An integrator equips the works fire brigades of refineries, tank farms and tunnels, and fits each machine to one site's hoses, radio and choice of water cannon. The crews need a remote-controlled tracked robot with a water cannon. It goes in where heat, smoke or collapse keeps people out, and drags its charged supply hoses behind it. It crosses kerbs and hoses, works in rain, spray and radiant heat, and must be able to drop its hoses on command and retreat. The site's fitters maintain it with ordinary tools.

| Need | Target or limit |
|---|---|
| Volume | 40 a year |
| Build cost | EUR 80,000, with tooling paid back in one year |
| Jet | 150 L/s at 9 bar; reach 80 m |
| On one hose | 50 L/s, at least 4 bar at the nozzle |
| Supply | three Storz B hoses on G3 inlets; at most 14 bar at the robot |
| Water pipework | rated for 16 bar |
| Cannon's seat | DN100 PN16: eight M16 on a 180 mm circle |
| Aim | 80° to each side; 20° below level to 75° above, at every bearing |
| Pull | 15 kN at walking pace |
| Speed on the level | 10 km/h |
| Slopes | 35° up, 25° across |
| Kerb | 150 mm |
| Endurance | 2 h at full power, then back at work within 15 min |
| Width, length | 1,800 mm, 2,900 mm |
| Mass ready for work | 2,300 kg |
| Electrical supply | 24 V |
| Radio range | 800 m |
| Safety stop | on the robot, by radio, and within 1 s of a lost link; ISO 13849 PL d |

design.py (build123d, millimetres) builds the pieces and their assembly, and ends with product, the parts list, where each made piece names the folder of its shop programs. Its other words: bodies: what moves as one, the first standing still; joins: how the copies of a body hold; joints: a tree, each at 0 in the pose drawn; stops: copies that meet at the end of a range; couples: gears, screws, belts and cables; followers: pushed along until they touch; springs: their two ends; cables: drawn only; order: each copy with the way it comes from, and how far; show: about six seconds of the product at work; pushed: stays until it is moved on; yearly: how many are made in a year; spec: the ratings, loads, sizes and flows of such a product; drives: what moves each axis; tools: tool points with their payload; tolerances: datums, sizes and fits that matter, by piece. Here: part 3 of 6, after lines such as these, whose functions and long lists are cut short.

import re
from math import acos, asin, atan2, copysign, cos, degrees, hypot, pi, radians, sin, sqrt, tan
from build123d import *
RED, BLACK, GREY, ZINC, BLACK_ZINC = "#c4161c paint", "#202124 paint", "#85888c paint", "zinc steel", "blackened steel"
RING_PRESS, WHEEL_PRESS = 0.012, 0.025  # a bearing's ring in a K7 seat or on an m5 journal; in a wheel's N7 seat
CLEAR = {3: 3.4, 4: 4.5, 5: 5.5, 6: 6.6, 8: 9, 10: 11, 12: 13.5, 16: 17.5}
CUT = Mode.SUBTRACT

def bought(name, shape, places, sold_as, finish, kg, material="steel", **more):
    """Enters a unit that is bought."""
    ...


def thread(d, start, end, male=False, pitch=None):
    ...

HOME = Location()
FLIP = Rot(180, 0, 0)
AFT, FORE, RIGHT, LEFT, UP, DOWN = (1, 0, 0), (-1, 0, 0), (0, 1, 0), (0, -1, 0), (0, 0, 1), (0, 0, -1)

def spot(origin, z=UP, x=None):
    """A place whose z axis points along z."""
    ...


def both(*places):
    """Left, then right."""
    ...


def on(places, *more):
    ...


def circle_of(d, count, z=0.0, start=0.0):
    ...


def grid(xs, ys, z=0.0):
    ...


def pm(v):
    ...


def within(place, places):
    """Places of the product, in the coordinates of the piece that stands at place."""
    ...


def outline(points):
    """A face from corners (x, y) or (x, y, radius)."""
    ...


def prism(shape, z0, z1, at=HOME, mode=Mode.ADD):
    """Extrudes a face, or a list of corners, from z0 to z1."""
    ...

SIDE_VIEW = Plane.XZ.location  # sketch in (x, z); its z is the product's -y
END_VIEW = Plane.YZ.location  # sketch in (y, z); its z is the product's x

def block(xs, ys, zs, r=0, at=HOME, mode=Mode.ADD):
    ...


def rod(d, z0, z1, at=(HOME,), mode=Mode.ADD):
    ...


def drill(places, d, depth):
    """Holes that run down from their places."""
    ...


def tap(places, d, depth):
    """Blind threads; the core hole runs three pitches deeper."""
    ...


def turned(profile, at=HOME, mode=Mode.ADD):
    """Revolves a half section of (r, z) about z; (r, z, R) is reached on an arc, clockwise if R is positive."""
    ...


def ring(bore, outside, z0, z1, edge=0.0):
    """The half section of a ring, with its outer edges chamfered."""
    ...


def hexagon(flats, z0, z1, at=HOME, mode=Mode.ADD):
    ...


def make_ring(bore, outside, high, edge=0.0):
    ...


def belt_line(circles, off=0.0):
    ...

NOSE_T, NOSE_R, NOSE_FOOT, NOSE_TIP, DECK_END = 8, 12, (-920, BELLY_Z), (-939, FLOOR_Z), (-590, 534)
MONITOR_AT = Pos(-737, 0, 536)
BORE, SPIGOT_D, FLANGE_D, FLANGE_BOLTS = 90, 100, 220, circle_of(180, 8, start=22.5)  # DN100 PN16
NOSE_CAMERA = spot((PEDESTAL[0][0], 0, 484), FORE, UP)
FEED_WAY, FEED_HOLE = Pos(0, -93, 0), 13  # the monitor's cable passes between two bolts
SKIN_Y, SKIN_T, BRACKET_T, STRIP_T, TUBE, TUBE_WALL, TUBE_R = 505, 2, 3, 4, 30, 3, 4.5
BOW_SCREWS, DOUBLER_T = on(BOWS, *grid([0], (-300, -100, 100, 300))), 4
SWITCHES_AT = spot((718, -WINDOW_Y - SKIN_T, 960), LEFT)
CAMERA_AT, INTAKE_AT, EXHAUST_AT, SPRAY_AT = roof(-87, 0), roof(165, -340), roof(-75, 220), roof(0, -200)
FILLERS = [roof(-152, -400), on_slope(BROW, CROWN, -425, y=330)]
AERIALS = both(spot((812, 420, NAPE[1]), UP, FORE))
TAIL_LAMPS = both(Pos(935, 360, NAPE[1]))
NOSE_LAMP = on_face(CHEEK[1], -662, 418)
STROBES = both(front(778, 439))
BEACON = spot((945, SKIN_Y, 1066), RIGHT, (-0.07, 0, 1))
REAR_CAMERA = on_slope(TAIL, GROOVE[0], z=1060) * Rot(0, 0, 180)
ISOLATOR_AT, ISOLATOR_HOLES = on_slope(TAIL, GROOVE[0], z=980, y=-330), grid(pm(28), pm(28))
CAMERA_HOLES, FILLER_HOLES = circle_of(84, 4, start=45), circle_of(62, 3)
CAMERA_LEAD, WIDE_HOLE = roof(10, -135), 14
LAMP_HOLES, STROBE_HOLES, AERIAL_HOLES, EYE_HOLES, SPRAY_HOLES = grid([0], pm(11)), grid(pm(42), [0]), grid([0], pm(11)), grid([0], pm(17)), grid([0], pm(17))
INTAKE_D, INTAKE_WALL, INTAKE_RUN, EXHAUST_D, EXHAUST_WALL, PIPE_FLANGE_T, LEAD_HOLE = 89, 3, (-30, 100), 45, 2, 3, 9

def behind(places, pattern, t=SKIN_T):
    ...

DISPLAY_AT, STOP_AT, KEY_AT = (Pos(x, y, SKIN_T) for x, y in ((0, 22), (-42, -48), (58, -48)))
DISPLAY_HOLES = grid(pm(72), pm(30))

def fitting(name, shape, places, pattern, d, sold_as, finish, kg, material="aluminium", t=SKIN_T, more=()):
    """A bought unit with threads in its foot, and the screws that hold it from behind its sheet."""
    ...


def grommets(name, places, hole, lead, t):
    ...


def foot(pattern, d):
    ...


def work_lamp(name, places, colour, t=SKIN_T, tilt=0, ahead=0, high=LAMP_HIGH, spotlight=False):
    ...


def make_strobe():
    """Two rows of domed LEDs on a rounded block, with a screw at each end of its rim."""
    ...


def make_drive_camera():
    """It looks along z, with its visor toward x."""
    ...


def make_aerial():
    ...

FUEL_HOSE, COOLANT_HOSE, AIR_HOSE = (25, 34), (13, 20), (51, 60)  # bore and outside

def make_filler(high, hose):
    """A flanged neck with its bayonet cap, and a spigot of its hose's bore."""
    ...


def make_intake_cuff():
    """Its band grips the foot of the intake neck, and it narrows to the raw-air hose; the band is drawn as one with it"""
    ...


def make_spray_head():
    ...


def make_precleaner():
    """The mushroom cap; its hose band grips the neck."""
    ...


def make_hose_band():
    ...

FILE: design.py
DOME_R, PAN_Z, TILT_Z, BALL_HALF = 58, 70, 180, 30
CAMERA_PLUG = spot((DOME_R + 32, 0, 38), AFT)
DOME = "pan-tilt dome camera 1080p, 24 V 15 W, with motors, encoders and slip ring"


def make_dome_base():
    with BuildPart() as part:
        turned([(0, 0), (52, 0), (52, 14), (DOME_R + 1, 16), (DOME_R + 1, PAN_Z - 8), (DOME_R - 1, PAN_Z - 6), (DOME_R - 1, PAN_Z), (20, PAN_Z),
                (20, PAN_Z - 20), (0, PAN_Z - 20)])
        rod(20, -36, -4, [CAMERA_PLUG])
        rod(14, -4, 0, [CAMERA_PLUG])
        foot(CAMERA_HOLES, 6)
    return part.part


def make_dome_yoke():
    axis = spot((0, 0, TILT_Z), RIGHT)
    with BuildPart() as part:
        turned([(0, PAN_Z - 19.9), (19.9, PAN_Z - 19.9), (19.9, PAN_Z + 0.1), (DOME_R, PAN_Z + 0.1), (DOME_R, TILT_Z), (0, TILT_Z + DOME_R, -DOME_R)])
        rod(2 * DOME_R + 4, -BALL_HALF - 0.2, BALL_HALF + 0.2, [axis], CUT)
        rod(20, -BALL_HALF - 10, BALL_HALF + 10, [axis], CUT)
        drill([axis * side * Pos(x, y, DOME_R) for side in (HOME, FLIP) for x, y in ((-20, 22), (20, 22), (-20, -22), (20, -22))], 6, 11)
    return part.part


def make_dome_ball():
    with BuildPart() as part:
        Sphere(DOME_R - 0.5)
        block(pm(DOME_R), pm(BALL_HALF), pm(DOME_R), mode=Mode.INTERSECT)
        rod(19.8, -BALL_HALF - 9, BALL_HALF + 9, [SIDE_VIEW])
        drill([spot((-DOME_R, 0, 0), FORE)], 42, 8)
    return part.part


def make_display():
    with BuildPart() as part:
        block(pm(88), pm(46), (0, 18), 12)
        block((-58, 42), pm(32), (16, 18), 3, mode=CUT)
        for x, y in [(-73, y) for y in (-24, -8, 8, 24)] + [(x, y) for x in (56, 74) for y in (-24, -8)]:
            block((x - 6, x + 6), (y - 5, y + 5), (18, 20), 2)
        rod(26, 18, 26, [Pos(65, 22)])
        rod(26, -20, 0)
        foot(DISPLAY_HOLES, 5)
    return part.part


def make_panel_switch(key):
    """A 22 mm panel switch: a mushroom head, or a lock with its key."""
    with BuildPart() as part:
        turned([(0, -38), (10, -38), (10, -16), (11, -16), (11, 0), (15, 0), (15, 7), (0, 7)])
        if key:
            block(pm(11), pm(1.2), (7, 34), 1)
        else:
            turned([(0, 7), (10, 7), (10, 14), (18, 16), (18, 23), (0, 28, -40)])
    return part.part


def make_isolator():
    """Its round body reaches behind the sheet."""
    with BuildPart() as part:
        block(pm(36), pm(36), (0, 16), 8)
        rod(54, -22, 26)
        block(pm(26), pm(6), (26, 44), 4)
        foot(ISOLATOR_HOLES, 5)
    return part.part


def make_switch_nut():
    with BuildPart() as part:
        hexagon(27, 0, 6)
        rod(22, 0, 6, mode=CUT)
    return part.part


work_lamp("Nose lamp", both(NOSE_LAMP), "#ffd9a0", tilt=15, ahead=14, high=62)
work_lamp("Tail lamp", TAIL_LAMPS, "#f0f0e8", ahead=18, high=38)
fitting("Strobe", make_strobe, STROBES, STROBE_HOLES, 4, "LED strobe, white, 24 V 6 W", "#d8dadc plastic", 0.08, "PC")
fitting("Beacon", make_strobe, both(BEACON), STROBE_HOLES, 4, "LED warning lamp, blue, 24 V 6 W", "#7c6cf0 plastic", 0.08, "PC")
fitting("Nose camera", make_drive_camera, [NOSE_CAMERA], EYE_HOLES, 5, "driving camera 1080p, 24 V 3 W", BLACK, 0.3, t=NOSE_T)
fitting("Rear camera", make_drive_camera, [REAR_CAMERA], EYE_HOLES, 5, "driving camera 1080p, 24 V 3 W", BLACK, 0.3)
fitting("Aerial", make_aerial, AERIALS, AERIAL_HOLES, 4, "whip aerial with spring base", "stainless steel", 0.2, "steel")
fitting("Fuel filler", lambda: make_filler(38, FUEL_HOSE), FILLERS[:1], FILLER_HOLES, 5, "flanged filler neck with vented cap, short, for a hose of 25 bore", "chrome", 0.3)
fitting("Coolant filler", lambda: make_filler(78, COOLANT_HOSE), FILLERS[1:], FILLER_HOLES, 5, "flanged filler neck with pressure cap, tall, for a hose of 13 bore",
        "stainless steel", 0.5)
fitting("Spray head", make_spray_head, [SPRAY_AT], SPRAY_HOLES, 5, "water mist head 30 L/min on a flanged stand", "copper", 1.2, "brass")
fitting("Dome base", make_dome_base, [CAMERA_AT], CAMERA_HOLES, 6, DOME, BLACK, 1.2, t=SKIN_T + DOUBLER_T)
bought("Dome yoke", make_dome_yoke, [CAMERA_AT], DOME, BLACK, 1.1, "aluminium")
bought("Dome ball", make_dome_ball, [CAMERA_AT * Pos(0, 0, TILT_Z)], DOME, "#101012 paint", 0.7, "aluminium")
SHEET_LEADS = {"Left cheek": both(NOSE_LAMP)[:1], "Right cheek": [NOSE_LAMP], "Front panel": STROBES, "Left quarter": both(BEACON)[:1],
               "Right quarter": [BEACON],
               "Rear cover": [*AERIALS, *TAIL_LAMPS, REAR_CAMERA]}
grommets("Sheet grommet", [place for places in SHEET_LEADS.values() for place in places], LEAD_HOLE, 5, SKIN_T)
grommets("Roof grommet", [CAMERA_LEAD], WIDE_HOLE, 8, SKIN_T)
PRECLEANER = "air intake precleaner with its hose clamp, for a neck of 89"
bought("Precleaner", make_precleaner, [INTAKE_AT * Pos(0, 0, INTAKE_RUN[1])], PRECLEANER, "#202124 plastic", 0.9, "PP")
bought("Hose band", make_hose_band, [INTAKE_AT * Pos(0, 0, 66)], PRECLEANER, "stainless steel", 0.06)
bought("Intake cuff", make_intake_cuff, [INTAKE_AT * Pos(0, 0, INTAKE_RUN[0])], "moulded reducing end of the intake hose, 89 to 51 bore, with its hose clamp",
       "black rubber", 0.11, "rubber EPDM")
fitting("Display", make_display, [SWITCHES_AT * DISPLAY_AT], DISPLAY_HOLES, 5, "engine display with keys, CAN, 24 V 5 W", "#2a2c30 plastic", 0.5, "ABS")
fitting("Isolator", make_isolator, [ISOLATOR_AT], ISOLATOR_HOLES, 5, "battery isolator switch 24 V 250 A", "#202124 plastic", 0.3, "PA6")
SWITCH_THREAD = [thread(22, (0, 0, -1), (0, 0, -16), True, 1)]
bought("Stop button", lambda: make_panel_switch(False), [SWITCHES_AT * STOP_AT], "emergency stop switch 22 mm, two normally closed contacts, 24 V 10 A", "#c4161c plastic",
       0.06, "PA6", threads=SWITCH_THREAD)
bought("Key switch", lambda: make_panel_switch(True), [SWITCHES_AT * KEY_AT], "key switch 22 mm, off, run and start, 24 V 10 A", "blackened steel", 0.08,
       threads=SWITCH_THREAD)
bought("Switch nut", make_switch_nut, behind([SWITCHES_AT], [STOP_AT, KEY_AT]), "panel nut M22 x 1", "black plastic", 0.004, "PA6",
       threads=[thread(22, (0, 0, 0), (0, 0, 6), pitch=1)])


# ---------------------------------------------------------------- monitor

# Heights over the pedestal
# One crossed-roller bearing, C0 77 kN, bears the jet's 1.4 kN m and the water's lift as 31 kN
FLANGE_T, RISER_D, RACE_Z, RACE, RACE_SPLIT, RACE_LIP = 16, 124, 113, (110, 160, 20), 134, 148
DRUM_D, DRUM_T, DRUM_Z, DRUM_HOLE, SLEEVE_LOW, SLEEVE_RIM = 216, 3, (29, 112), 14, 98, 118
DRUM_MOUTH = spot((DRUM_D / 2, 0, 82), AFT)
DRUM_SCREWS = [Rot(0, 0, a) * spot((DRUM_D / 2, 0, 105), AFT) for a in (-70, 0, 70)]
SHELLS = [HOME, Rot(0, 0, 180)]
SHELL_ARC, SHELL_END = 85, 8.5  # half its rolled angle, and the flat at each end
DRUM_FLAT = Rot(0, 0, SHELL_ARC) * Pos(DRUM_D / 2, SHELL_END / 2, sum(DRUM_Z) / 2)
CASE_Z, CASE_R, CASE_BORE, CASE_LIP, ELBOW_FLANGE = (137, 196), 96, 162, 141, 14
WORM_Z, WHEEL_SEAT, SPIGOT_TOP, PILOT_L = 165, 106, 213, 26
# Two O-rings turn in the elbow's stainless liner; what the upper one weeps runs out between them, and the lower one guards the gears
LINER_D, LINER_PRESS, LEAK_Z, TURNING_SEALS, WEEP_D = 106, 0.09, 200.5, (186, 205), 4.5
RACE_NIP = 0.5  # the slew case stands this clear of the turret sleeve, so that its bolts clamp the bearing's outer ring
SEAL_DEEP, SEAL_ROOM, LEAD_IN = 2.4, 4, 2  # the groove of a 3 mm O-ring, and the 30 degree mouth of its bore
TURRET_BOLTS = [Rot(0, 0, a) * Pos(88.5, 0, 0) for a in (45, 155, 205, 315)]
# Worm gears: one start, 4.9 degrees of lead, self-locking. At rated torque the flanks bear 330 (slew) and 510 MPa (pitch) of the bronze's 660
MODULE, WORM_D, SLEW_TEETH, PITCH_TEETH, WHEEL_FACE, BACKLASH, FLANK = 3, 35, 50, 25, 26, 0.2, 20
LEAD = round(pi * MODULE, 3)
SLEW_CENTRES, PITCH_CENTRES = ((z * MODULE + WORM_D) / 2 for z in (SLEW_TEETH, PITCH_TEETH))
SLEW_HALF, PITCH_HALF, WORM_HALF, WORM_BEARING, WORM_BOLTS = 72, 52, 24, (20, 42, 12), circle_of(50, 4, start=45)  # bearings 7004
# Each worm's bearings lie this deep in the case; a shim of 0.2 to 1.1 under the cap is chosen for 0 to 0.05 of end play
WORM_SUNK, WORM_SHIM, WORM_SEAL = 7, 0.5, (12, 22, 7)
CASE_SEAL_Z, CASE_SEAL_DEEP, CASE_LEAD_IN = (-4.7, -2), 1.5, 1.2  # the groove of a 2 mm O-ring under a flange, and its bore's mouth
WORM_SEAT, WORM_JOURNAL = WORM_BEARING[1] - RING_PRESS, WORM_BEARING[0] + RING_PRESS
# The ball joint and the barrel: z runs along the jet, x is its upper side, y lies on the pitch axis.
ELEVATION, PITCH_SWING, SLEW_SWING, BALL_CENTRE = 30, 60, 100, (-103, 0, 314)
JET = spot(BALL_CENTRE, (-cos(radians(ELEVATION)), 0, sin(radians(ELEVATION))), AFT)
JET_AT = MONITOR_AT * JET
BALL_R, SEGMENT_R, BALL_PLAY, NECK_FACE, NECK_END, ELBOW_R = 71, 80, 0.3, -80, -96, 80
# The ball's flange takes the 750 N m with which the water tips it at the ends of the pitch: 2.3 kN on a screw
NECK_FLANGE_R, NECK_FLANGE_T, NECK_BOLTS = 59, 12, grid(pm(40), pm(71))
NECK_SEAT = NECK_FACE - NECK_END + 0.4  # deeper than the ball's spigot is long, so that only the flange bears
CAP_RIM, CAP_R, EAR_HALF, EAR_Y, ARM_Y, ARM_T, PITCH_CASE_T, PITCH_RING_R = 19, 98, 40, 95, 102, 20, 56, 52
PAD, PAD_CORNER, PAD_BOLTS, EAR_BOLTS = (-5, -115), 14, circle_of(34, 3, start=90), grid(pm(18), pm(15))
# Two dowels carry the pitch's 225 N m from the drive trunnion into its ear, at 93 MPa
EAR_END, EAR_DOWELS, DOWEL_D, EAR_DOWEL_L, EAR_DOWEL_DEEP = -34, circle_of(48, 2), 8, 16, 10
# A dowel in each corner of an arm's pad carries the water's thrust, which swings with the segment and so also turns the arm on its pad
PAD_DOWELS, PAD_DOWEL_D, PAD_DOWEL_L, PAD_DOWEL_DEEP = circle_of(60, 3, start=-90), 12, 40, 21
# The dowels are pressed into H7 holes in elbow and cap; arms and drive trunnion slip over them, in holes from oversize reamers
DOWEL_HOLE, PAD_DOWEL_HOLE, DOWEL_POSITION, PAD_POSITION = 8.03, 12.03, 0.02, 0.03
PITCH_Y = ARM_Y + PITCH_CASE_T / 2
TRUNNION_D, TRUNNION_BUSH, PITCH_SEAT, WALL_Y = 30, 36, 25, PITCH_Y - WHEEL_FACE / 2 - 1
SEAT_PLAY = 0.08  # across the flats of the pitch wheel's hexagon
BARREL_Z, BARREL_D, BARREL_THREAD, SEAL_BORE = (135, 214), 112, 105, 107  # an O-ring lies in the thread's relief
# A swivel nut draws the nozzle onto the barrel's collar, so that actuator and lamps are set upright before it is tightened.
COLLAR_D, COLLAR_T, COLLAR_FLATS, UNION_BORE, UNION_L, UNION_THREAD = 124, 8, 118, 116, 14, 130
SWIVEL_Z, SWIVEL_D, SWIVEL_LUG = (198, 248), 146, (79, 14, 24)  # each lug's reach, width and length
BODY_END, BODY_D, SLEEVE_Z, SLEEVE_D, FOG_D, FOG_TEETH, STROKE = 480, 144, (335, 516), 166, 222, 36, 40

# The water leaves between the body's lip and the baffle as a cone; drawn back, the sleeve lets it spread, and run out, turns it into a jet.
# The baffle lifts with the flow and so keeps the pressure up: 9 bar at 150 L/s.
FOG_CONE, NOZZLE_BORE, BAFFLE_RIM, BAFFLE_GAP = 120, 110, 60, 4
SPIDER_Z, SPIDER_T, SPIDER_D, SPIDER_BORE, BAFFLE_Z, BAFFLE_LIFT = 229, 30, 114, 106, (337, 490), 18
ACTUATOR_V, ACTUATOR_BOLTS, ROD_Z = 104, (268, 304), 420


def beside(y, hand=1):
    """A place on the pitch axis whose z points outboard: left for hand 1, right for -1."""
    return spot((0, -hand * y, 0), (0, -hand, 0), AFT)


def on_arm(hand, y=0.0):
    """The arms' own view: x up across the jet, y along the jet, z to the left."""
    return Pos(0, -hand * y, 0) * SIDE_VIEW


def seal_groove(d, z):
    """The corners of an O-ring's groove in a spigot for a bore of d, from z upward."""
    return [(d / 2 - SEAL_DEEP, z), (d / 2 - SEAL_DEEP, z + SEAL_ROOM)]


def case_spigot(bore, deep):
    """The corners of a spigot with its O-ring's groove, from its end up to its flange at z = 0."""
    r, root, (a, b) = bore / 2 - 0.05, bore / 2 - CASE_SEAL_DEEP, CASE_SEAL_Z
    return [(r, -deep), (r, a), (root, a), (root, b), (r, b), (r, 0)]


def case_mouth(bore, at):
    turned([(0, -CASE_LEAD_IN), (bore / 2, -CASE_LEAD_IN), (bore / 2 + CASE_LEAD_IN * tan(radians(30)), 0), (0, 0)], at, CUT)


def make_riser():
    """The upper spigot has 0.15 of play a side, twice what the bearing gives under the jet."""
    pilot, r, journal, seat = SPIGOT_D / 2 - 0.05, SPIGOT_D / 2 - 0.15, RACE[0] / 2, WHEEL_SEAT / 2 + 0.04
    (nut, wheel), body = NUT_THREAD, RISER_D / 2
    with BuildPart() as part:
        turned([(BORE / 2, -PILOT_L), (pilot - 1, -PILOT_L), (pilot, 2 - PILOT_L), (pilot, -20), *seal_groove(SPIGOT_D, -20), (pilot, -16), (pilot, 0),
                (FLANGE_D / 2 - 1, 0), (FLANGE_D / 2, 1), (FLANGE_D / 2, FLANGE_T - 1), (FLANGE_D / 2 - 1, FLANGE_T), (body + 4, FLANGE_T),
                (body, FLANGE_T + 4, 4), (body, RACE_Z), (journal, RACE_Z), (journal, nut - 4), (journal - 1.5, nut - 4), (journal - 1.5, nut), (journal, nut),
                (journal, wheel - 1), (journal - 1, wheel), (seat, wheel), (seat, wheel + WHEEL_FACE - 1), (seat - 1, wheel + WHEEL_FACE),
                (r, wheel + WHEEL_FACE), (r, SPIGOT_TOP - 2), (r - 1, SPIGOT_TOP), (BORE / 2, SPIGOT_TOP)])
        for z in TURNING_SEALS:
            turned([(r + 1, z), *seal_groove(SPIGOT_D, z), (r + 1, z + SEAL_ROOM)], mode=CUT)
        turned(ring(SPIGOT_D - 3, SPIGOT_D, LEAK_Z - 2, LEAK_Z + 1), mode=CUT)
        drill(on(FLANGE_BOLTS, Pos(0, 0, FLANGE_T)), CLEAR[16], FLANGE_T)
        drill([FEED_WAY * Pos(0, 0, FLANGE_T)], FEED_HOLE, FLANGE_T)
        keyseat(spot((0, WHEEL_SEAT / 2, WORM_Z), RIGHT, UP))
    return part.part


KEY, KEYSEAT, KEYWAY, KEYWAY_W = (18, 8, 7), 4, 3.3, 8.08  # DIN 6885 A 8 x 7 x 18, the hub's way D10
NUT_THREAD = (RACE_Z + RACE[2], WORM_Z - WHEEL_FACE / 2)


def keyseat(at):
    prism(key_face(), -KEYSEAT, 1, at, CUT)


def key_face():
    with BuildSketch(mode=Mode.PRIVATE) as sketch:
        SlotOverall(*KEY[:2])
    return sketch.sketch.face()


def make_key():
    with BuildPart() as part:
        prism(key_face(), -KEYSEAT, KEY[2] - KEYSEAT)
    return part.part


def make_lock_nut():
    """The worm wheel, pressed on over it, keeps it from backing off."""
    with BuildPart() as part:
        turned([(55, 0), (66.5, 0), (72.5, 4), (72.5, 19), (55, 19)])
        for place in circle_of(145, 4):
            block(pm(5), pm(6), (0, 19), at=place, mode=CUT)
    return part.part


def make_turret_sleeve():
    """Its lip carries the bearing's outer ring, on which the slew case's spigot presses; the drum's shells hang under its rim."""
    seat, top, rim, shell = (RACE[1] - RING_PRESS) / 2, CASE_Z[0] - RACE_NIP, DRUM_D / 2, DRUM_D / 2 - DRUM_T
    with BuildPart() as part:
        turned([(RACE_LIP / 2, SLEEVE_LOW), (shell - 1, SLEEVE_LOW), (shell, SLEEVE_LOW + 1), (shell, DRUM_Z[1]), (rim, DRUM_Z[1]), (rim, SLEEVE_RIM - 3),
                (rim - 3, SLEEVE_RIM), (CASE_R, SLEEVE_RIM), (CASE_R, top), (seat + 1, top), (seat, top - 1), (seat, RACE_Z), (RACE_LIP / 2, RACE_Z)])
        tap(on(TURRET_BOLTS, Pos(0, 0, top)), 8, 20)
        tap(on(SHELLS, *on(DRUM_SCREWS, Pos(0, 0, -DRUM_T))), 5, 9)
        drill([spot((0, -CASE_R, NUT_THREAD[0]), LEFT)], WEEP_D, CASE_R - seat + 1)  # drains the case, level with the bearing's face
    return part.part


def drum_shell():
    """Half the drum, rolled, with a short flat at each end. With the shells off, a ring spanner reaches the flange's bolts and they lift out."""
    r, zs, arc = DRUM_D / 2, (DRUM_Z[0], DRUM_Z[1] - 0.5), SHELL_ARC
    turned(ring(DRUM_D - 2 * DRUM_T, DRUM_D, *zs))
    prism([(0, 0), (r * 2 / tan(radians(arc)), -r * 2), (r * 2, 0), (r * 2 / tan(radians(arc)), r * 2)], *zs, mode=Mode.INTERSECT)
    for hand in (1, -1):
        block((r - DRUM_T, r), sorted((0, hand * SHELL_END)), zs, at=Rot(0, 0, hand * arc))
    drill(DRUM_SCREWS, CLEAR[5], DRUM_T + 1)


def make_cable_drum():
    with BuildPart() as part:
        drum_shell()
        drill([DRUM_MOUTH], DRUM_HOLE, DRUM_T + 1)
    return part.part


def make_drum_lid():
    with BuildPart() as part:
        drum_shell()
    return part.part


def worm_bore(at, half):
    """The worm's bore through a case, with the threads for motor and cap."""
    rod(WORM_SEAT, -half, half, [at], CUT)
    for end in (at, at * FLIP):
        case_mouth(WORM_SEAT, end * Pos(0, 0, half))
    tap(on([at, at * FLIP], *on(WORM_BOLTS, Pos(0, 0, half))), 4, 9)


SLEW_WORM = spot((0, SLEW_CENTRES, WORM_Z), FORE, LEFT)  # z toward the motor, x toward the wheel
PITCH_WORM = spot((0, -PITCH_Y, -PITCH_CENTRES), FORE, UP)


CASE_SPIGOT, WEEP_SLOT = RACE[1] - 0.15, 10
# Both worm cases, and the trunnions' bushes, are filled with water-resistant EP 2 grease through these
SLEW_NIPPLE, PITCH_NIPPLE = spot((0, SLEW_CENTRES + 28, WORM_Z), RIGHT), Pos(0, -PITCH_CENTRES - 9, PITCH_CASE_T)
ARM_R = 36
ARM_NIPPLE = spot((0, ARM_R, ARM_T - (WALL_Y - ARM_Y) / 2), RIGHT)


def make_slew_case():
    low = NUT_THREAD[0]
    with BuildPart() as part:
        rod(2 * CASE_R, *CASE_Z)
        block(pm(SLEW_HALF), (SLEW_CENTRES - 50, SLEW_CENTRES + 28), CASE_Z, 2)
        for hand in (1, -1):
            block(sorted((hand * SLEW_HALF, hand * 120)), (SLEW_CENTRES - 46, 140), CASE_Z, 10.5, mode=CUT)
        rod(CASE_SPIGOT, low, CASE_Z[0])
        rod(CASE_BORE, CASE_LIP, CASE_Z[1], mode=CUT)
        rod(RACE_LIP, low, CASE_LIP, mode=CUT)
        drill(on(TURRET_BOLTS, Pos(0, 0, CASE_Z[1])), CLEAR[8], CASE_Z[1] - CASE_Z[0])
        block(pm(WEEP_SLOT / 2), (-CASE_R, 0), (low, CASE_Z[0]), mode=CUT)  # leads to the sleeve's drain
        drill([SLEW_NIPPLE], 8, 10)
        worm_bore(SLEW_WORM, SLEW_HALF)
    return part.part


def tooth_space(teeth, w):
    """What the hob cuts from a wheel, w from its middle plane: the envelope of the worm's section there, as it rolls by."""
    pitch, lean = teeth * MODULE / 2, tan(radians(FLANK))
    deepest = sqrt((WORM_D / 2 + 1.2 * MODULE) ** 2 - w ** 2) - WORM_D / 2

    def point(hand, deep, at_root=False):
        u = WORM_D / 2 + deep
        r = hypot(u, w)
        along = hand * (LEAD / 4 + BACKLASH / 2 - (r - WORM_D / 2) * lean) + LEAD * atan2(w, u) / 2 / pi
        touch = 0 if at_root else deep / (hand * lean * u / r + LEAD * w / r ** 2 / 2 / pi)
        angle = atan2(touch, pitch - deep) + (along - touch + LEAD / 2) / pitch
        return Vector(cos(angle), sin(angle)) * hypot(touch, pitch - deep) + Vector(0, 0, w)

    last = deepest - 0.2 * MODULE
    a, b = ([point(hand, last + (-1.5 * MODULE - last) * k / 5) for k in range(6)] for hand in (1, -1))
    root = [a[0], point(1, deepest, True), point(-1, deepest, True), b[0]]
    return Wire([*map(Edge.make_line, root, root[1:]), Edge.make_spline(b), Edge.make_line(b[-1], a[-1]), Edge.make_spline(a[::-1])])


def worm_wheel(teeth):
    """Throated, so that it wraps the worm and bears along lines; a tooth lies on x at mid height."""
    half, rim, throat = WHEEL_FACE / 2, (teeth + 2.5) * MODULE / 2, WORM_D / 2 - MODULE
    edge = sqrt(throat ** 2 - (throat - MODULE / 4) ** 2)
    turned([(0, -half), (rim, -half), (rim, -edge), (rim, edge, throat), (rim, half), (0, half)])
    space = Solid.make_loft([tooth_space(teeth, (half + 0.2) * k / 3) for k in range(-3, 4)])
    add([place * space for place in circle_of(0, teeth)], mode=CUT)


WORM_ROOT, WORM_TIP, WORM_CORE, WORM_BEVEL = WORM_D / 2 - 1.2 * MODULE, WORM_D / 2 + MODULE, 11.75, 5
TANG, TANG_DEEP, KNOB_GAP, KNOB_BORE, KNOB_PIN = 6, 8, 33, 10, 3
TANG_SLOT = 6.1  # its play is 0.05 degrees at the nozzle
KNOB_PIN_AT = spot((-9, 0, 8), AFT)
GROOVE_FLOOR = LEAD / 2 - 2 * (WORM_D / 2 - WORM_ROOT) * tan(radians(FLANK))


def worm_blank(half, stock=0.0):
    """Journals for 7004 bearings, with stock for grinding; the far end takes the hand knob."""
    end, seat, knob, stub, r = half - WORM_SUNK, half - WORM_SUNK - WORM_BEARING[2], -half - KNOB_GAP, KNOB_BORE / 2 - 0.02, WORM_JOURNAL / 2 + stock
    return [(0, knob - 14), (stub - 0.8, knob - 14), (stub, knob - 13.2), (stub, knob), (5.5, knob), (WORM_SEAL[0] / 2, knob + 1.5),
            (WORM_SEAL[0] / 2, -end), (r - 0.5, -end), (r, 0.5 - end), (r, -seat),
            (WORM_CORE, -seat), (WORM_CORE, -WORM_HALF), (WORM_ROOT - 0.4, -WORM_HALF), (WORM_TIP, WORM_BEVEL - WORM_HALF),
            (WORM_TIP, WORM_HALF - WORM_BEVEL), (WORM_ROOT - 0.4, WORM_HALF), (WORM_CORE, WORM_HALF), (WORM_CORE, seat), (r, seat), (r, end - 0.5), (r - 0.5, end), (0, end)]


def make_worm(half):
    flare = (WORM_TIP + 1 - WORM_ROOT) * tan(radians(FLANK))
    section = [(WORM_ROOT, -GROOVE_FLOOR / 2), (WORM_TIP + 1, -GROOVE_FLOOR / 2 - flare), (WORM_TIP + 1, GROOVE_FLOOR / 2 + flare),
               (WORM_ROOT, GROOVE_FLOOR / 2)]
    groove = Solid.sweep(SIDE_VIEW * outline(section), Wire([Edge.make_helix(LEAD, LEAD, WORM_D / 2)]), is_frenet=True)
    with BuildPart() as part:
        turned(worm_blank(half))
        for k in range(-4, 4):
            add(Pos(0, 0, k * LEAD) * groove, mode=CUT)
        block(pm(TANG_SLOT / 2), pm(11), (half - WORM_SUNK - TANG_DEEP, half), mode=CUT)  # takes the motor's tang
        rod(KNOB_PIN, 0, 18, [FLIP * Pos(0, 0, half + KNOB_GAP) * KNOB_PIN_AT], CUT)
    return part.part


# A lug under the elbow meets two pins in the slew wheel at the ends of the slew
STOP_R, STOP_PIN, STOP_DEEP, STOP_LUG = 63.5, (10, 30), 20, (72, 14)  # the lug's reach and half width
STOP_ANGLE = SLEW_SWING + degrees(asin((STOP_LUG[1] + STOP_PIN[0] / 2) / STOP_R))
STOP_PINS = [Rot(0, 0, a) * Pos(STOP_R, 0, WORM_Z + WHEEL_FACE / 2) for a in pm(STOP_ANGLE)]
SLEW_WHEEL_AT = spot((0, 0, WORM_Z), UP, RIGHT)


def make_slew_wheel():
    with BuildPart() as part:
        worm_wheel(SLEW_TEETH)
        rod(WHEEL_SEAT, *pm(WHEEL_FACE), mode=CUT)
        block((0, WHEEL_SEAT / 2 + KEYWAY), pm(KEYWAY_W / 2), pm(WHEEL_FACE), mode=CUT)
        drill(within(SLEW_WHEEL_AT, STOP_PINS), STOP_PIN[0], STOP_DEEP)
    return part.part


def make_pitch_wheel():
    with BuildPart() as part:
        worm_wheel(PITCH_TEETH)
        hexagon(PITCH_SEAT, *pm(WHEEL_FACE), mode=CUT)
    return part.part


def make_slew_worm():
    return make_worm(SLEW_HALF)


def make_pitch_worm():
    return make_worm(PITCH_HALF)


def make_worm_cap():
    """Its spigot bears on the shim, and a lip seal closes it round the worm's shaft."""
    (shaft, seal, wide), deep = WORM_SEAL, WORM_SUNK - WORM_SHIM
    with BuildPart() as part:
        turned([(shaft / 2 + 2, 1.5 - deep), (17, 1.5 - deep), (17, -deep), *case_spigot(WORM_BEARING[1], deep), (30, 0), (30, 5), (29, 6), (seal / 2 + 0.5, 6),
                (seal / 2, 5.2), (seal / 2, 6 - wide), (shaft / 2 + 2, 6 - wide)])
        drill(on(WORM_BOLTS, Pos(0, 0, 6)), CLEAR[4], 6)
    return part.part


# The encoder counts turns without power, and the motor's tang never leaves its worm: the angle is known at switching on, also after the knob was turned.
GEARMOTOR = "geared DC motor 24 V 90 W, 50 rpm, 16 N m, IP67, with a shaft seal and a batteryless multi-turn absolute encoder, SSI"
COVER_BOLTS, COVER_SEAL_Z = [spot((0, y, 5), (0, y, 0)) for y in pm(30)], (9.7, 12.4)
COVER_L, COVER_DOME = 108, 26
# The drain opens from the corner of the closed end, and looks down on both motors
COVER_DRAIN = Rot(0, 0, 225) * Pos(34 - COVER_DOME, 0, COVER_L) * Rot(0, 70, 0) * Pos(0, 0, COVER_DOME)
MOTOR_LEAD, TERMINAL_HIGH = spot((-34, 0, 54), FORE, UP), 16
TERMINAL_BOLTS = on([MOTOR_LEAD], *grid(pm(23), [0]))


def make_gearmotor():
    with BuildPart() as part:
        turned([(9, 14), (9, 10), (6, 10), (6, 0), (17, 0), (17, -WORM_SUNK), *case_spigot(WORM_BEARING[1], WORM_SUNK), (30, 0), (30, 12.8), (29.3, 14), (21, 14),
                (21, 52), (20, 52), (20, 100), (17, 100), (17, 114), (0, 114), (0, 14)])
        drill(on(WORM_BOLTS, Pos(0, 0, 14)), CLEAR[4], 14)
        drill(COVER_BOLTS, 4, 7)
    return part.part


def make_gearmotor_shaft():
    tang = (1 - WORM_SUNK - TANG_DEEP, 1 - WORM_SUNK)
    with BuildPart() as part:
        rod(11.9, tang[0], 13.95)
        rod(17.9, 10.05, 13.95)
        for hand in (1, -1):
            block(sorted((hand * (TANG / 2 - 0.01), hand * 7)), pm(7), tang, mode=CUT)
    return part.part


def make_motor_cover():
    """An O-ring seals it on the motor's flange, inside its two screws."""
    with BuildPart() as part:
        turned([(30.15, 0.5), (34, 0.5), (34, COVER_L), (34 - COVER_DOME, COVER_L + COVER_DOME, -COVER_DOME), (0, COVER_L + COVER_DOME), (0, 116), (30.15, 116)])
        turned(ring(60, 63.1, *COVER_SEAL_Z), mode=CUT)
        drill([COVER_DRAIN], CLEAR[3], 10)
        drill(on(COVER_BOLTS, Pos(0, 0, 4)), CLEAR[4], 5)
        drill([MOTOR_LEAD], LEAD_HOLE, 5)
        drill(TERMINAL_BOLTS, 4, 5)
    return part.part


def make_terminal_box():
    """It sits on the motor's cover like a saddle, and seals and grips the lead."""
    with BuildPart() as part:
        block(pm(32), pm(13), (-4, TERMINAL_HIGH), 5, MOTOR_LEAD)
        hexagon(15, TERMINAL_HIGH, TERMINAL_HIGH + 6, MOTOR_LEAD)
        rod(68, 0, 100, mode=CUT)
        rod(7, -1, TERMINAL_HIGH + 6, [MOTOR_LEAD], CUT)
        drill(on(TERMINAL_BOLTS, Pos(0, 0, TERMINAL_HIGH)), CLEAR[4], TERMINAL_HIGH + 1)
    return part.part


def make_hand_knob():
    """It aims the monitor when the power is off: the slew by hand, the pitch's 6 to 14 N m with a 19 mm spanner on the hub."""
    with BuildPart() as part:
        hexagon(19, 0, 14)
        turned([(0, 14), (12, 14), (33, 18), (33, 25), (28, 30), (0, 30)])
        rod(KNOB_BORE, 0, 15, mode=CUT)
        rod(KNOB_PIN, -3, 21, [KNOB_PIN_AT], CUT)
        rod(22, 14, 30, circle_of(74, 5), CUT)
    return part.part


ELBOW_LOW, ELBOW_D, ELBOW_HUB, ELBOW_SPIGOT, SPOT_FACE, DRAFT = 179, 114, 114, CASE_BORE - 0.2, 14, 1.5


def elbow_path():
    """The waterway's centre line: up, and through one bend onto the jet."""
    turn = 90 - ELEVATION
    corner = BALL_CENTRE[2] + BALL_CENTRE[0] * tan(radians(ELEVATION))
    start = corner - ELBOW_R * tan(radians(turn / 2))
    return start, turn, Axis((-ELBOW_R, 0, start), LEFT)


def elbow_bend(d, mode=Mode.ADD):
    start, turn, axis = elbow_path()
    revolve(Face(Wire.make_circle(d / 2, Plane.XY.offset(start))), axis, turn, mode=mode)


PAD_AT = JET * Pos(PAD[0], 0, PAD[1])
PAD_WEB = (32, 82)  # half width and reach of the web that joins each pad to the flange, so that no thin sand stands between them


def neck_flange():
    """The outline that the flanges of ball and elbow share."""
    a, b, c, d = ((p.position.X, p.position.Y, 10) for p in NECK_BOLTS)
    return Face(Wire(belt_line([(0, 0, NECK_FLANGE_R), d, b, (0, 0, NECK_FLANGE_R), a, c])))


def pad_corners(over=0.0):
    """The rounded corners of an arm's three-cornered pad, in the arms' view: rear, upper and lower."""
    return [(PAD[0] + p.position.X, PAD[1] + p.position.Y, PAD_CORNER + over) for p in PAD_DOWELS]


def elbow_hub():
    """The hub's outline, with the stop lug."""
    with BuildSketch(mode=Mode.PRIVATE) as sketch:
        Circle(ELBOW_HUB / 2)
        Rectangle(STOP_LUG[0], 2 * STOP_LUG[1], align=(Align.MIN, Align.CENTER))
        fillet([v for v in sketch.vertices() if abs(v.Y) > 1], 4.2)
    return sketch.sketch.face()


def elbow_body(stock=0):
    """The outside of the casting, which parts at y = 0; stock is left on the faces that are machined."""
    top, rise = CASE_Z[1] + ELBOW_FLANGE + 0.5, 100 * tan(radians(DRAFT))
    with BuildPart(mode=Mode.PRIVATE) as neck:
        back = NECK_FACE - 18
        prism(neck_flange(), back - 10, NECK_FACE + 8, JET)
        prism([(-100, back), (0, back - rise), (100, back), (100, 0), (-100, 0)], -100, 100, JET * END_VIEW, Mode.INTERSECT)
    with BuildPart() as part:
        rod(2 * (CASE_R + stock), ELBOW_LOW - 10, top + rise)
        low, under = ELBOW_LOW - stock, CASE_Z[1] - 4 - stock
        prism([(-100, top), (0, top + rise), (100, top), (100, under), (70, under - 1), (62, low), (0, low - rise), (-62, low), (-70, under - 1),
               (-100, under)], -100, 100, END_VIEW, Mode.INTERSECT)
        elbow_bend(ELBOW_D)
        turned([(0, top - 2), (69, top - 2), (69, top + 0.5), (54, top + 16, 20), (0, top + 16)])  # blends the bend into the flange
        add(neck.part)
        web = [(PAD_WEB[0], -PAD_WEB[1]), (PAD_WEB[0] + rise, 0), PAD_WEB]
        prism(web + [(-x, -y) for x, y in web], top - 2, PAD_AT.position.Z - PAD_CORNER, Pos(PAD_AT.position.X, 0, 0))
        for hand in (1, -1):
            loft([JET * on_arm(hand, y) * Face(Wire(belt_line(pad_corners(over)))) for y, over in ((0, rise), (ARM_Y + stock, 0))], ruled=True)
        prism([(-90, NECK_FACE + stock), (0, NECK_FACE + stock + rise * bool(stock)), (90, NECK_FACE + stock), (90, NECK_FACE + 20), (-90, NECK_FACE + 20)],
              -61, 100, JET * END_VIEW, CUT)
    return part.part


LINER_L = SPIGOT_TOP + 1 - ELBOW_LOW


def seal_seat(deep, d=SPIGOT_D):
    """The half section of a spigot's bore, from its mouth at z = 0 downward."""
    r = d / 2
    return [(0, -deep), (r, -deep), (r, -LEAD_IN), (r + LEAD_IN * tan(radians(30)), 0), (0, 0)]


def make_seal_liner():
    """Pressed into the elbow with retaining compound; a groove round it leads the weep to the elbow's hole, however it is turned"""
    with BuildPart() as part:
        turned(ring(0, LINER_D + LINER_PRESS, ELBOW_LOW, ELBOW_LOW + LINER_L, 0.5))
        turned(seal_seat(LINER_L), Pos(0, 0, ELBOW_LOW) * FLIP, CUT)
        turned(ring(LINER_D - 2, LINER_D + 1, LEAK_Z - 2.5, LEAK_Z + 2.5), mode=CUT)
        drill([spot((0, -LINER_D / 2, LEAK_Z), LEFT)], CLEAR[3], 5)
    return part.part


def make_elbow():
    start, top, under = elbow_path()[0], CASE_Z[1] + ELBOW_FLANGE, CASE_Z[1] - 4
    with BuildPart() as part:
        add(elbow_body())
        turned([(0, 0), (110, 0), (110, CASE_Z[1]), (ELBOW_SPIGOT / 2, CASE_Z[1]), (ELBOW_SPIGOT / 2, under), (0, under)], mode=CUT)
        prism(elbow_hub(), ELBOW_LOW, under)
        rod(SPOT_FACE, top, top + 4, TURRET_BOLTS, CUT)
        elbow_bend(BORE, CUT)
        rod(BORE, ELBOW_LOW, start, mode=CUT)
        turned(seal_seat(LINER_L, LINER_D), Pos(0, 0, ELBOW_LOW) * FLIP, CUT)
        drill([spot((0, -CASE_R, LEAK_Z), LEFT)], WEEP_D, CASE_R - SPIGOT_D / 2)
        turned(seal_seat(NECK_SEAT), JET * Pos(0, 0, NECK_FACE), CUT)
        drill(on(TURRET_BOLTS, Pos(0, 0, top)), CLEAR[8], ELBOW_FLANGE)
        tap(on([JET * Pos(0, 0, NECK_FACE)], *NECK_BOLTS), 8, 20)
        tap(PAD_SCREWS, 10, 22)
        drill(PAD_PINS, PAD_DOWEL_D, PAD_DOWEL_DEEP + 2)
    return part.part


PAD_SCREWS, PAD_PINS = ([PAD_AT * on_arm(hand, ARM_Y) * p * (HOME if hand > 0 else FLIP) for hand in (1, -1) for p in pattern]
                        for pattern in (PAD_BOLTS, PAD_DOWELS))


def sphere_z(radius, r):
    return sqrt(radius ** 2 - r ** 2)


BALL_BLANK_R, NECK_TOP, NECK_COVE = 92, NECK_FACE + NECK_FLANGE_T, 3


def make_ball():
    """Its bore flares to a thin lip, just ahead of where the segment's seal ends its swing."""
    r, neck, seal, mouth = SPIGOT_D / 2 - 0.05, SPIGOT_D / 2, NECK_END + 7, 57.5
    cove = Vector(neck + NECK_COVE, -sphere_z(BALL_R + NECK_COVE, neck + NECK_COVE))
    with BuildPart() as part:
        turned([(BORE / 2, NECK_END), (r - 1, NECK_END), (r, NECK_END + 2), (r, seal), *seal_groove(SPIGOT_D, seal), (r, seal + SEAL_ROOM), (r, NECK_FACE),
                (cove.X, NECK_FACE), (cove.X, NECK_TOP), (neck, NECK_TOP + NECK_COVE, NECK_COVE), (neck, cove.Y),
                (*tuple(cove.normalized() * BALL_R)[:2], NECK_COVE), (BALL_R, 0, -BALL_R), (mouth, sphere_z(BALL_R, mouth), -BALL_R),
                (mouth - 1.5, sphere_z(BALL_R, mouth)), (BORE / 2, -10)])
        prism(neck_flange(), NECK_FACE, NECK_TOP)
        rod(BORE, NECK_FACE, NECK_TOP, mode=CUT)
        drill(on(NECK_BOLTS, Pos(0, 0, NECK_TOP)), CLEAR[8], NECK_FLANGE_T)
    return part.part


SEGMENT_BACK, LOBE_Z, SEGMENT_MOUTH, SEGMENT_SWING = -28.5, -22.5, 50, 30
LOBE_TIP = (82, -25.5)  # the lobe's face is coned, to lie flat on the cap's rim
BALL_SEAL_Z, SEGMENT_SEAL_Z = (2, 6), (22.5, 27.5)  # their grooves in segment and cap
SEGMENT_WAIST, SEGMENT_PIN, PIN_D, PIN_BUSH, PIN_BUSH_L, EAR_BORE, EAR_HOLE = sphere_z(SEGMENT_R, LOBE_Z), 75, 24, 28, 4.7, 81.2, 25


def segment_blank():
    inner = BALL_R + BALL_PLAY
    mouth, groove, (a, b) = SEGMENT_MOUTH, BALL_R + 2.4, BALL_SEAL_Z
    return [(inner, -12), (76, SEGMENT_BACK), (LOBE_TIP[0], SEGMENT_BACK), LOBE_TIP, (SEGMENT_WAIST, LOBE_Z), (SEGMENT_R, 0, -SEGMENT_R),
            (mouth, sphere_z(SEGMENT_R, mouth), -SEGMENT_R),
            (mouth, sphere_z(inner, mouth)), (sphere_z(inner, b), b, inner), (groove, b), (groove, a), (sphere_z(inner, a), a), (inner, 0, inner)]


def make_ball_segment():
    """It swings on the trunnions' noses between ball and cap; the cap's rim takes it along by two lobes"""
    with BuildPart() as part:
        turned(segment_blank())
        with BuildSketch(Plane.XY.offset(SEGMENT_BACK)):
            Circle(90)
            Circle(SEGMENT_WAIST, mode=CUT)
            with BuildSketch(mode=Mode.PRIVATE) as keep:
                Circle(SEGMENT_WAIST)
                Rectangle(200, 60)
                fillet([v for v in keep.vertices() if abs(v.X) < 90 and abs(v.Y) > 1], 6.5)
            add(keep.sketch, mode=CUT)
        extrude(amount=LOBE_Z - SEGMENT_BACK, mode=CUT)
        drill([beside(SEGMENT_R, hand) for hand in (1, -1)], PIN_BUSH, SEGMENT_R - SEGMENT_PIN)
    return part.part


def make_segment_bush():
    return make_ring(PIN_D + 0.04, PIN_BUSH + 0.05, PIN_BUSH_L, 0.3)


# The cap's dome stands ahead of the ball, so that the water passes round the ball's lip: 95% of the bore stays open at every pitch, wherever the segment lies.
CAP_DOME, DOME_Z, CAP_NECK, CAP_BAND, CAP_FLAT = 92, 26, 60, 40, 89
CHAMBER = [(BARREL_THREAD / 2, 107), (54, 99), (60, 86), (73.5, 58, 77), (73.5, sphere_z(SEGMENT_R + BALL_PLAY, 73.5))]
CAP_SCREWS = on(circle_of(0, 4, DOME_Z, 45), Rot(0, 68, 0) * Pos(0, 0, CAP_DOME))  # their holes are drawn blind


def cap_blank():
    inner, bore, (a, b), shoulder = SEGMENT_R + BALL_PLAY, BARREL_THREAD / 2, SEGMENT_SEAL_Z, CAP_BAND + 10
    return [(EAR_BORE, EAR_END), (CAP_R, EAR_END), (CAP_R, CAP_BAND), (sphere_z(CAP_DOME, shoulder - DOME_Z), shoulder),
            (CAP_NECK + 3, DOME_Z + sphere_z(CAP_DOME, CAP_NECK + 3), -CAP_DOME), (CAP_NECK, 102),
            (58.5, BARREL_Z[0] - 1), (57.5, BARREL_Z[0]), (SEAL_BORE / 2 + 0.5, BARREL_Z[0]),
            (SEAL_BORE / 2, BARREL_Z[0] - 0.8), (SEAL_BORE / 2, BARREL_Z[0] - SEAL_ROOM), (bore, BARREL_Z[0] - SEAL_ROOM), *CHAMBER,
            (sphere_z(inner, b), b, inner), (79.3, b), (79.3, a), (sphere_z(inner, a), a), (sphere_z(inner, CAP_RIM), CAP_RIM, inner), (EAR_BORE, CAP_RIM)]


def make_outlet_cap():
    with BuildPart() as part:
        turned(cap_blank())
        for hand in (1, -1):
            block(sorted((hand * EAR_HALF, hand * 110)), pm(110), (EAR_END, CAP_RIM), mode=CUT)
            block(sorted((hand * CAP_FLAT, hand * 110)), pm(110), (EAR_END, BARREL_Z[0]), mode=CUT)  # clears the elbow's flange
            block(pm(60), pm(60), (0, 10), at=beside(EAR_Y, hand), mode=CUT)
            drill([beside(EAR_Y, hand)], EAR_HOLE, EAR_Y - EAR_BORE + 3)
            drill(on([beside(EAR_Y, hand)], *EAR_BOLTS), 6, EAR_Y - EAR_BORE + 3)
        drill(on([beside(EAR_Y)], *EAR_DOWELS), DOWEL_D, EAR_DOWEL_DEEP + 1)
        tap(CAP_SCREWS, 4, 6.2)
    return part.part


TRUNNION_FLANGE = 6.5
WHEEL_SEAT_Z = PITCH_Y - WHEEL_FACE / 2 - EAR_Y


def make_trunnion(driven):
    """Flanged to the cap's ear; its nose carries the segment, and the left one the worm wheel, on a hexagon"""
    r = TRUNNION_D / 2 - 0.06
    end = WHEEL_SEAT_Z + WHEEL_FACE - 0.5 if driven else ARM_Y + ARM_T - EAR_Y
    nose, pin, pilot = SEGMENT_PIN - EAR_Y + 0.2, PIN_D / 2 - 0.05, EAR_HOLE / 2 - 0.02
    with BuildPart() as part:
        turned([(0, nose), (pin - 0.3, nose), (pin, nose + 0.3), (pin, EAR_BORE - EAR_Y + 0.3), (pilot, EAR_BORE - EAR_Y + 0.8), (pilot, 0), (32, 0), (32, TRUNNION_FLANGE),
                (r, TRUNNION_FLANGE), (r, end - 1), (r - 1, end), (0, end)])
        with Locations(*on(EAR_BOLTS, Pos(0, 0, TRUNNION_FLANGE))):
            CounterSinkHole(CLEAR[6] / 2, SINK_D / 2, TRUNNION_FLANGE, 90)
        if driven:
            drill(on(EAR_DOWELS, Pos(0, 0, TRUNNION_FLANGE)), DOWEL_HOLE, TRUNNION_FLANGE)
            for flat in circle_of(PITCH_SEAT - SEAT_PLAY, 6):
                block((0, 5), pm(12), (WHEEL_SEAT_Z, end), at=flat, mode=CUT)
    return part.part


def make_drive_trunnion():
    return make_trunnion(driven=True)


def make_free_trunnion():
    return make_trunnion(driven=False)


def make_trunnion_bush():
    """A groove round it and a hole lead the grease in."""
    long = WALL_Y - ARM_Y
    with BuildPart() as part:
        turned(ring(TRUNNION_D, TRUNNION_BUSH + 0.05, 0, long, 0.5))
        turned(ring(TRUNNION_BUSH - 1.4, TRUNNION_BUSH + 1, long / 2 - 2, long / 2 + 2), mode=CUT)
        drill([spot((TRUNNION_BUSH / 2, 0, long / 2), AFT)], CLEAR[3], 5)
    return part.part


def arm_outline(r):
    return Face(Wire(belt_line([(0, 0, r), FOOT_LOWER, FOOT_REAR, FOOT_UPPER])))


PITCH_ROOM, SINK_D = 85, 13.44
FOOT_REAR, FOOT_UPPER, FOOT_LOWER = pad_corners(1)
ARM_BOLTS, ARM_DOWELS = on([Pos(*PAD)], *PAD_BOLTS), on([Pos(*PAD)], *PAD_DOWELS)
PITCH_COVER_BOLTS = [Rot(0, 0, a) * Pos(PITCH_RING_R - 5, 0, 0) for a in (-10, 90, 190)]


def make_trunnion_arm():
    with BuildPart() as part:
        prism(arm_outline(ARM_R), 0, ARM_T)
        drill([ARM_NIPPLE], 8, ARM_R)
        drill([Pos(0, 0, ARM_T)], TRUNNION_BUSH, ARM_T)
        drill(on(ARM_BOLTS, Pos(0, 0, ARM_T)), CLEAR[10], ARM_T)
        drill(on(ARM_DOWELS, Pos(0, 0, ARM_T)), PAD_DOWEL_HOLE, ARM_T)
    return part.part


def make_pitch_case():
    barrel = -PITCH_CENTRES - 28
    with BuildPart() as part:
        rod(2 * PITCH_RING_R, 0, PITCH_CASE_T)
        prism([(-PITCH_HALF, 0), (-PITCH_HALF, barrel, 2), (PITCH_HALF, barrel, 2), (PITCH_HALF, 0)], 0, PITCH_CASE_T)
        prism(Face(Wire(belt_line([(PITCH_HALF - 2, barrel + 2, 2), (2 - PITCH_HALF, barrel + 2, 2), FOOT_LOWER, FOOT_REAR]))), 0, ARM_T)
        drill([Pos(0, 0, PITCH_CASE_T)], PITCH_ROOM, PITCH_CASE_T - WALL_Y + ARM_Y)
        drill([Pos(0, 0, PITCH_CASE_T)], TRUNNION_BUSH, PITCH_CASE_T)
        drill(on(ARM_BOLTS, Pos(0, 0, ARM_T)), CLEAR[10], ARM_T)
        drill(on(ARM_DOWELS, Pos(0, 0, ARM_T)), PAD_DOWEL_HOLE, ARM_T)
        tap(on(PITCH_COVER_BOLTS, Pos(0, 0, PITCH_CASE_T)), 4, 9)
        case_mouth(PITCH_ROOM, Pos(0, 0, PITCH_CASE_T))
        drill([PITCH_NIPPLE], 8, 14)
        worm_bore(on_arm(1, ARM_Y).inverse() * PITCH_WORM, PITCH_HALF)
    return part.part


def make_pitch_cover():
    """Its spigot keeps the wheel on its seat."""
    r, reach = PITCH_RING_R, PITCH_CASE_T / 2 - WHEEL_FACE / 2 - 0.5
    with BuildPart() as part:
        turned([(0, -reach + 4), (17, -reach + 4), (17, -reach), (22, -reach), (22, -7), *case_spigot(PITCH_ROOM, 7), (r, 0), (r, 3),
                (r - 1, 4), (39, 4), (37, 10), (28, 10), (28, 6), (0, 6)])
        drill(on(PITCH_COVER_BOLTS, Pos(0, 0, 4)), CLEAR[4], 4)
    return part.part


def make_barrel():
    """It widens toward the nozzle; a spanner takes the flats of its collar."""
    (a, b), r, relief, spigot = BARREL_Z, BARREL_THREAD / 2, BARREL_THREAD / 2 - 1.5, UNION_BORE / 2 - 0.05
    with BuildPart() as part:
        turned([(BORE / 2, a + 6), (49, a - 24), (r - 1.5, a - 24), (r, a - 22.5), (r, a - SEAL_ROOM), (relief, a - SEAL_ROOM), (relief, a), (BARREL_D / 2, a),
                (BARREL_D / 2, b - COLLAR_T), (COLLAR_D / 2, b - COLLAR_T), (COLLAR_D / 2, b), (spigot, b), (spigot, b + 5), *seal_groove(UNION_BORE, b + 5),
                (spigot, b + 5 + SEAL_ROOM), (spigot, b + UNION_L - 2), (spigot - 1, b + UNION_L), (SPIDER_BORE / 2, b + UNION_L), (BORE / 2, a + 20)])
        for flat in circle_of(COLLAR_FLATS, 2):
            block((0, 10), pm(30), (b - COLLAR_T, b), at=flat, mode=CUT)
    return part.part


SWIVEL_THREAD = (BARREL_Z[1] - 2, SWIVEL_Z[1])


def make_swivel_nut():
    (a, b), (reach, wide, long), lip, r, collar = SWIVEL_Z, SWIVEL_LUG, BARREL_D / 2 + 0.3, UNION_THREAD / 2, BARREL_Z[1] - COLLAR_T
    with BuildPart() as part:
        turned([(lip, a), (reach, a), (reach, a + long), (SWIVEL_D / 2, a + long), (SWIVEL_D / 2, b - 1), (SWIVEL_D / 2 - 1, b), (r, b), (r, SWIVEL_THREAD[0]),
                (r - 1, SWIVEL_THREAD[0]), (r - 1, collar), (lip, collar)])
        with BuildSketch(Plane.XY.offset(a)):
            Circle(reach + 10)
            with BuildSketch(mode=Mode.PRIVATE) as keep:
                Circle(SWIVEL_D / 2 + 0.5)
                for turn in (45, 135):
                    Rectangle(2 * reach + 2, wide, turn)
                fillet([v for v in keep.vertices() if hypot(v.X, v.Y) < reach and abs(v.Y) > 1], 4.2)
            add(keep.sketch, mode=CUT)
        extrude(amount=long, mode=CUT)
    return part.part


def radial(z, r):
    return spot((r, 0, z), AFT, UP)


def on_cone(r, shift=0):
    """A point (r, z) of the cone that the water leaves on, shifted along the jet from the body's lip."""
    return (r, BODY_END + shift + (r - BAFFLE_RIM) / tan(radians(FOG_CONE / 2)))


BODY_THREAD, BODY_WAIST = (BARREL_Z[1], SWIVEL_Z[1] - 2), 75


def make_nozzle_body():
    (a, b), r, crest, mouth, seat, ledge = BODY_THREAD, BODY_D / 2 - 0.05, UNION_THREAD / 2, UNION_BORE / 2, SPIDER_D / 2, SPIDER_Z + SPIDER_T
    with BuildPart() as part:
        turned([(mouth + 0.7, a), (crest - 1.5, a), (crest, a + 1.5), (crest, b), (crest - 1.5, b), (crest - 1.5, b + 4), (BODY_WAIST - 3, b + 4),
                (BODY_WAIST, b + 7), (BODY_WAIST, SLEEVE_Z[0]), (r, SLEEVE_Z[0]), (r, BODY_END - 18), *seal_groove(BODY_D, BODY_END - 18), (r, BODY_END - 14),
                (r, BODY_END - 2), (r - 1, BODY_END), on_cone(BAFFLE_RIM), on_cone(NOZZLE_BORE / 2), (NOZZLE_BORE / 2, SLEEVE_Z[0]),
                (SPIDER_BORE / 2, ledge + 16), (SPIDER_BORE / 2, ledge), (seat, ledge), (seat, SPIDER_Z + 2), (mouth, SPIDER_Z), (mouth, a + LEAD_IN)])
        tap([radial(z, BODY_WAIST) for z in ACTUATOR_BOLTS], 6, 13)
    return part.part

def sleeve_blank():
    (a, b), r, bore = SLEEVE_Z, SLEEVE_D / 2, BODY_D / 2 + 0.05
    return [(bore + 1, a), (r - 2, a), (r, a + 2), (r, 432), (92, 440), (97, 468), (FOG_D / 2, 480), (FOG_D / 2, b - 3), (FOG_D / 2 - 3, b), (94, b),
            on_cone(90, -3), on_cone(bore, -3), (bore, a + 2)]


FOG_SLOT, FOG_DEEP = 8, 20
SLEEVE_SCREWS = on(circle_of(0, 4, start=45), radial(ROD_Z, SLEEVE_D / 2))  # their holes are drawn blind


def make_nozzle_sleeve():
    with BuildPart() as part:
        turned(sleeve_blank())
        with Locations(*circle_of(FOG_D - 24, FOG_TEETH, SLEEVE_Z[1])):
            Box(44, FOG_SLOT, 2 * FOG_DEEP, mode=CUT)
        drill([radial(ROD_Z - 20, SLEEVE_D / 2)], 8, 12)
        tap(SLEEVE_SCREWS, 4, 6.2)
    return part.part


def spider_window():
    """One of three, between fins of 8."""
    hub, apex = 13, 4 / sin(radians(60))
    with BuildSketch(mode=Mode.PRIVATE) as sketch:
        Circle(SPIDER_BORE / 2)
        add(outline([(x, hand * (x - apex) * tan(radians(60))) for x, hand in ((hub, 1), (hub, -1), (70, -1), (70, 1))]), mode=Mode.INTERSECT)
        fillet([v for v in sketch.vertices() if abs(v.Y) > 1], 6.5)
    return sketch.sketch.face()


def make_spider():
    """A ring that is pressed against the body's ledge; its three deep fins hold the stem against 8 kN on the baffle"""
    with BuildPart() as part:
        turned(ring(CLEAR[12], SPIDER_D + 0.07, 0, SPIDER_T, 0.5))
        for place in circle_of(0, 3):
            prism(spider_window(), 0, SPIDER_T, place, CUT)
    return part.part


STEM_END, STEM_TAPS = BAFFLE_Z[1] - 6, (22, 20)


def make_stem():
    a = SPIDER_Z + SPIDER_T
    with BuildPart() as part:
        turned([(0, a), (13, a), (13, BAFFLE_Z[0]), (9.95, BAFFLE_Z[0]), (9.95, STEM_END - 1), (9, STEM_END), (0, STEM_END)])
        tap([Pos(0, 0, a) * FLIP], 12, STEM_TAPS[0])
        tap([Pos(0, 0, STEM_END)], 10, STEM_TAPS[1])
    return part.part


def make_baffle():
    a, b = BAFFLE_Z
    with BuildPart() as part:
        turned([(10, a), (16, a), (26, a + 10), (26, b - 28), on_cone(40, BAFFLE_GAP), on_cone(BAFFLE_RIM, BAFFLE_GAP), (BAFFLE_RIM, b - 1),
                (BAFFLE_RIM - 1, b), (20.5, b), (20.5, a + 12), (10, a + 12)])
    return part.part


def make_stem_cap():
    """It seats the spring, guides the baffle's front end and stops its lift."""
    stop = BAFFLE_Z[1] + BAFFLE_LIFT - STEM_END
    with BuildPart() as part:
        turned([(CLEAR[10] / 2, 0), (19.9, 0), (20.4, 0.5), (20.4, stop), (30, stop), (30, stop + 4), (24, stop + 10), (9, stop + 10), (9, stop),
                (CLEAR[10] / 2, stop)])
    return part.part


ACTUATOR = "linear screw actuator 24 V 36 W, 1500 N, 8 mm/s, 40 stroke, with potentiometer"
LAMP_BAR_V, LAMP_BAR_HOLES = 126, [radial(z, 126) for z in (290, 322)]
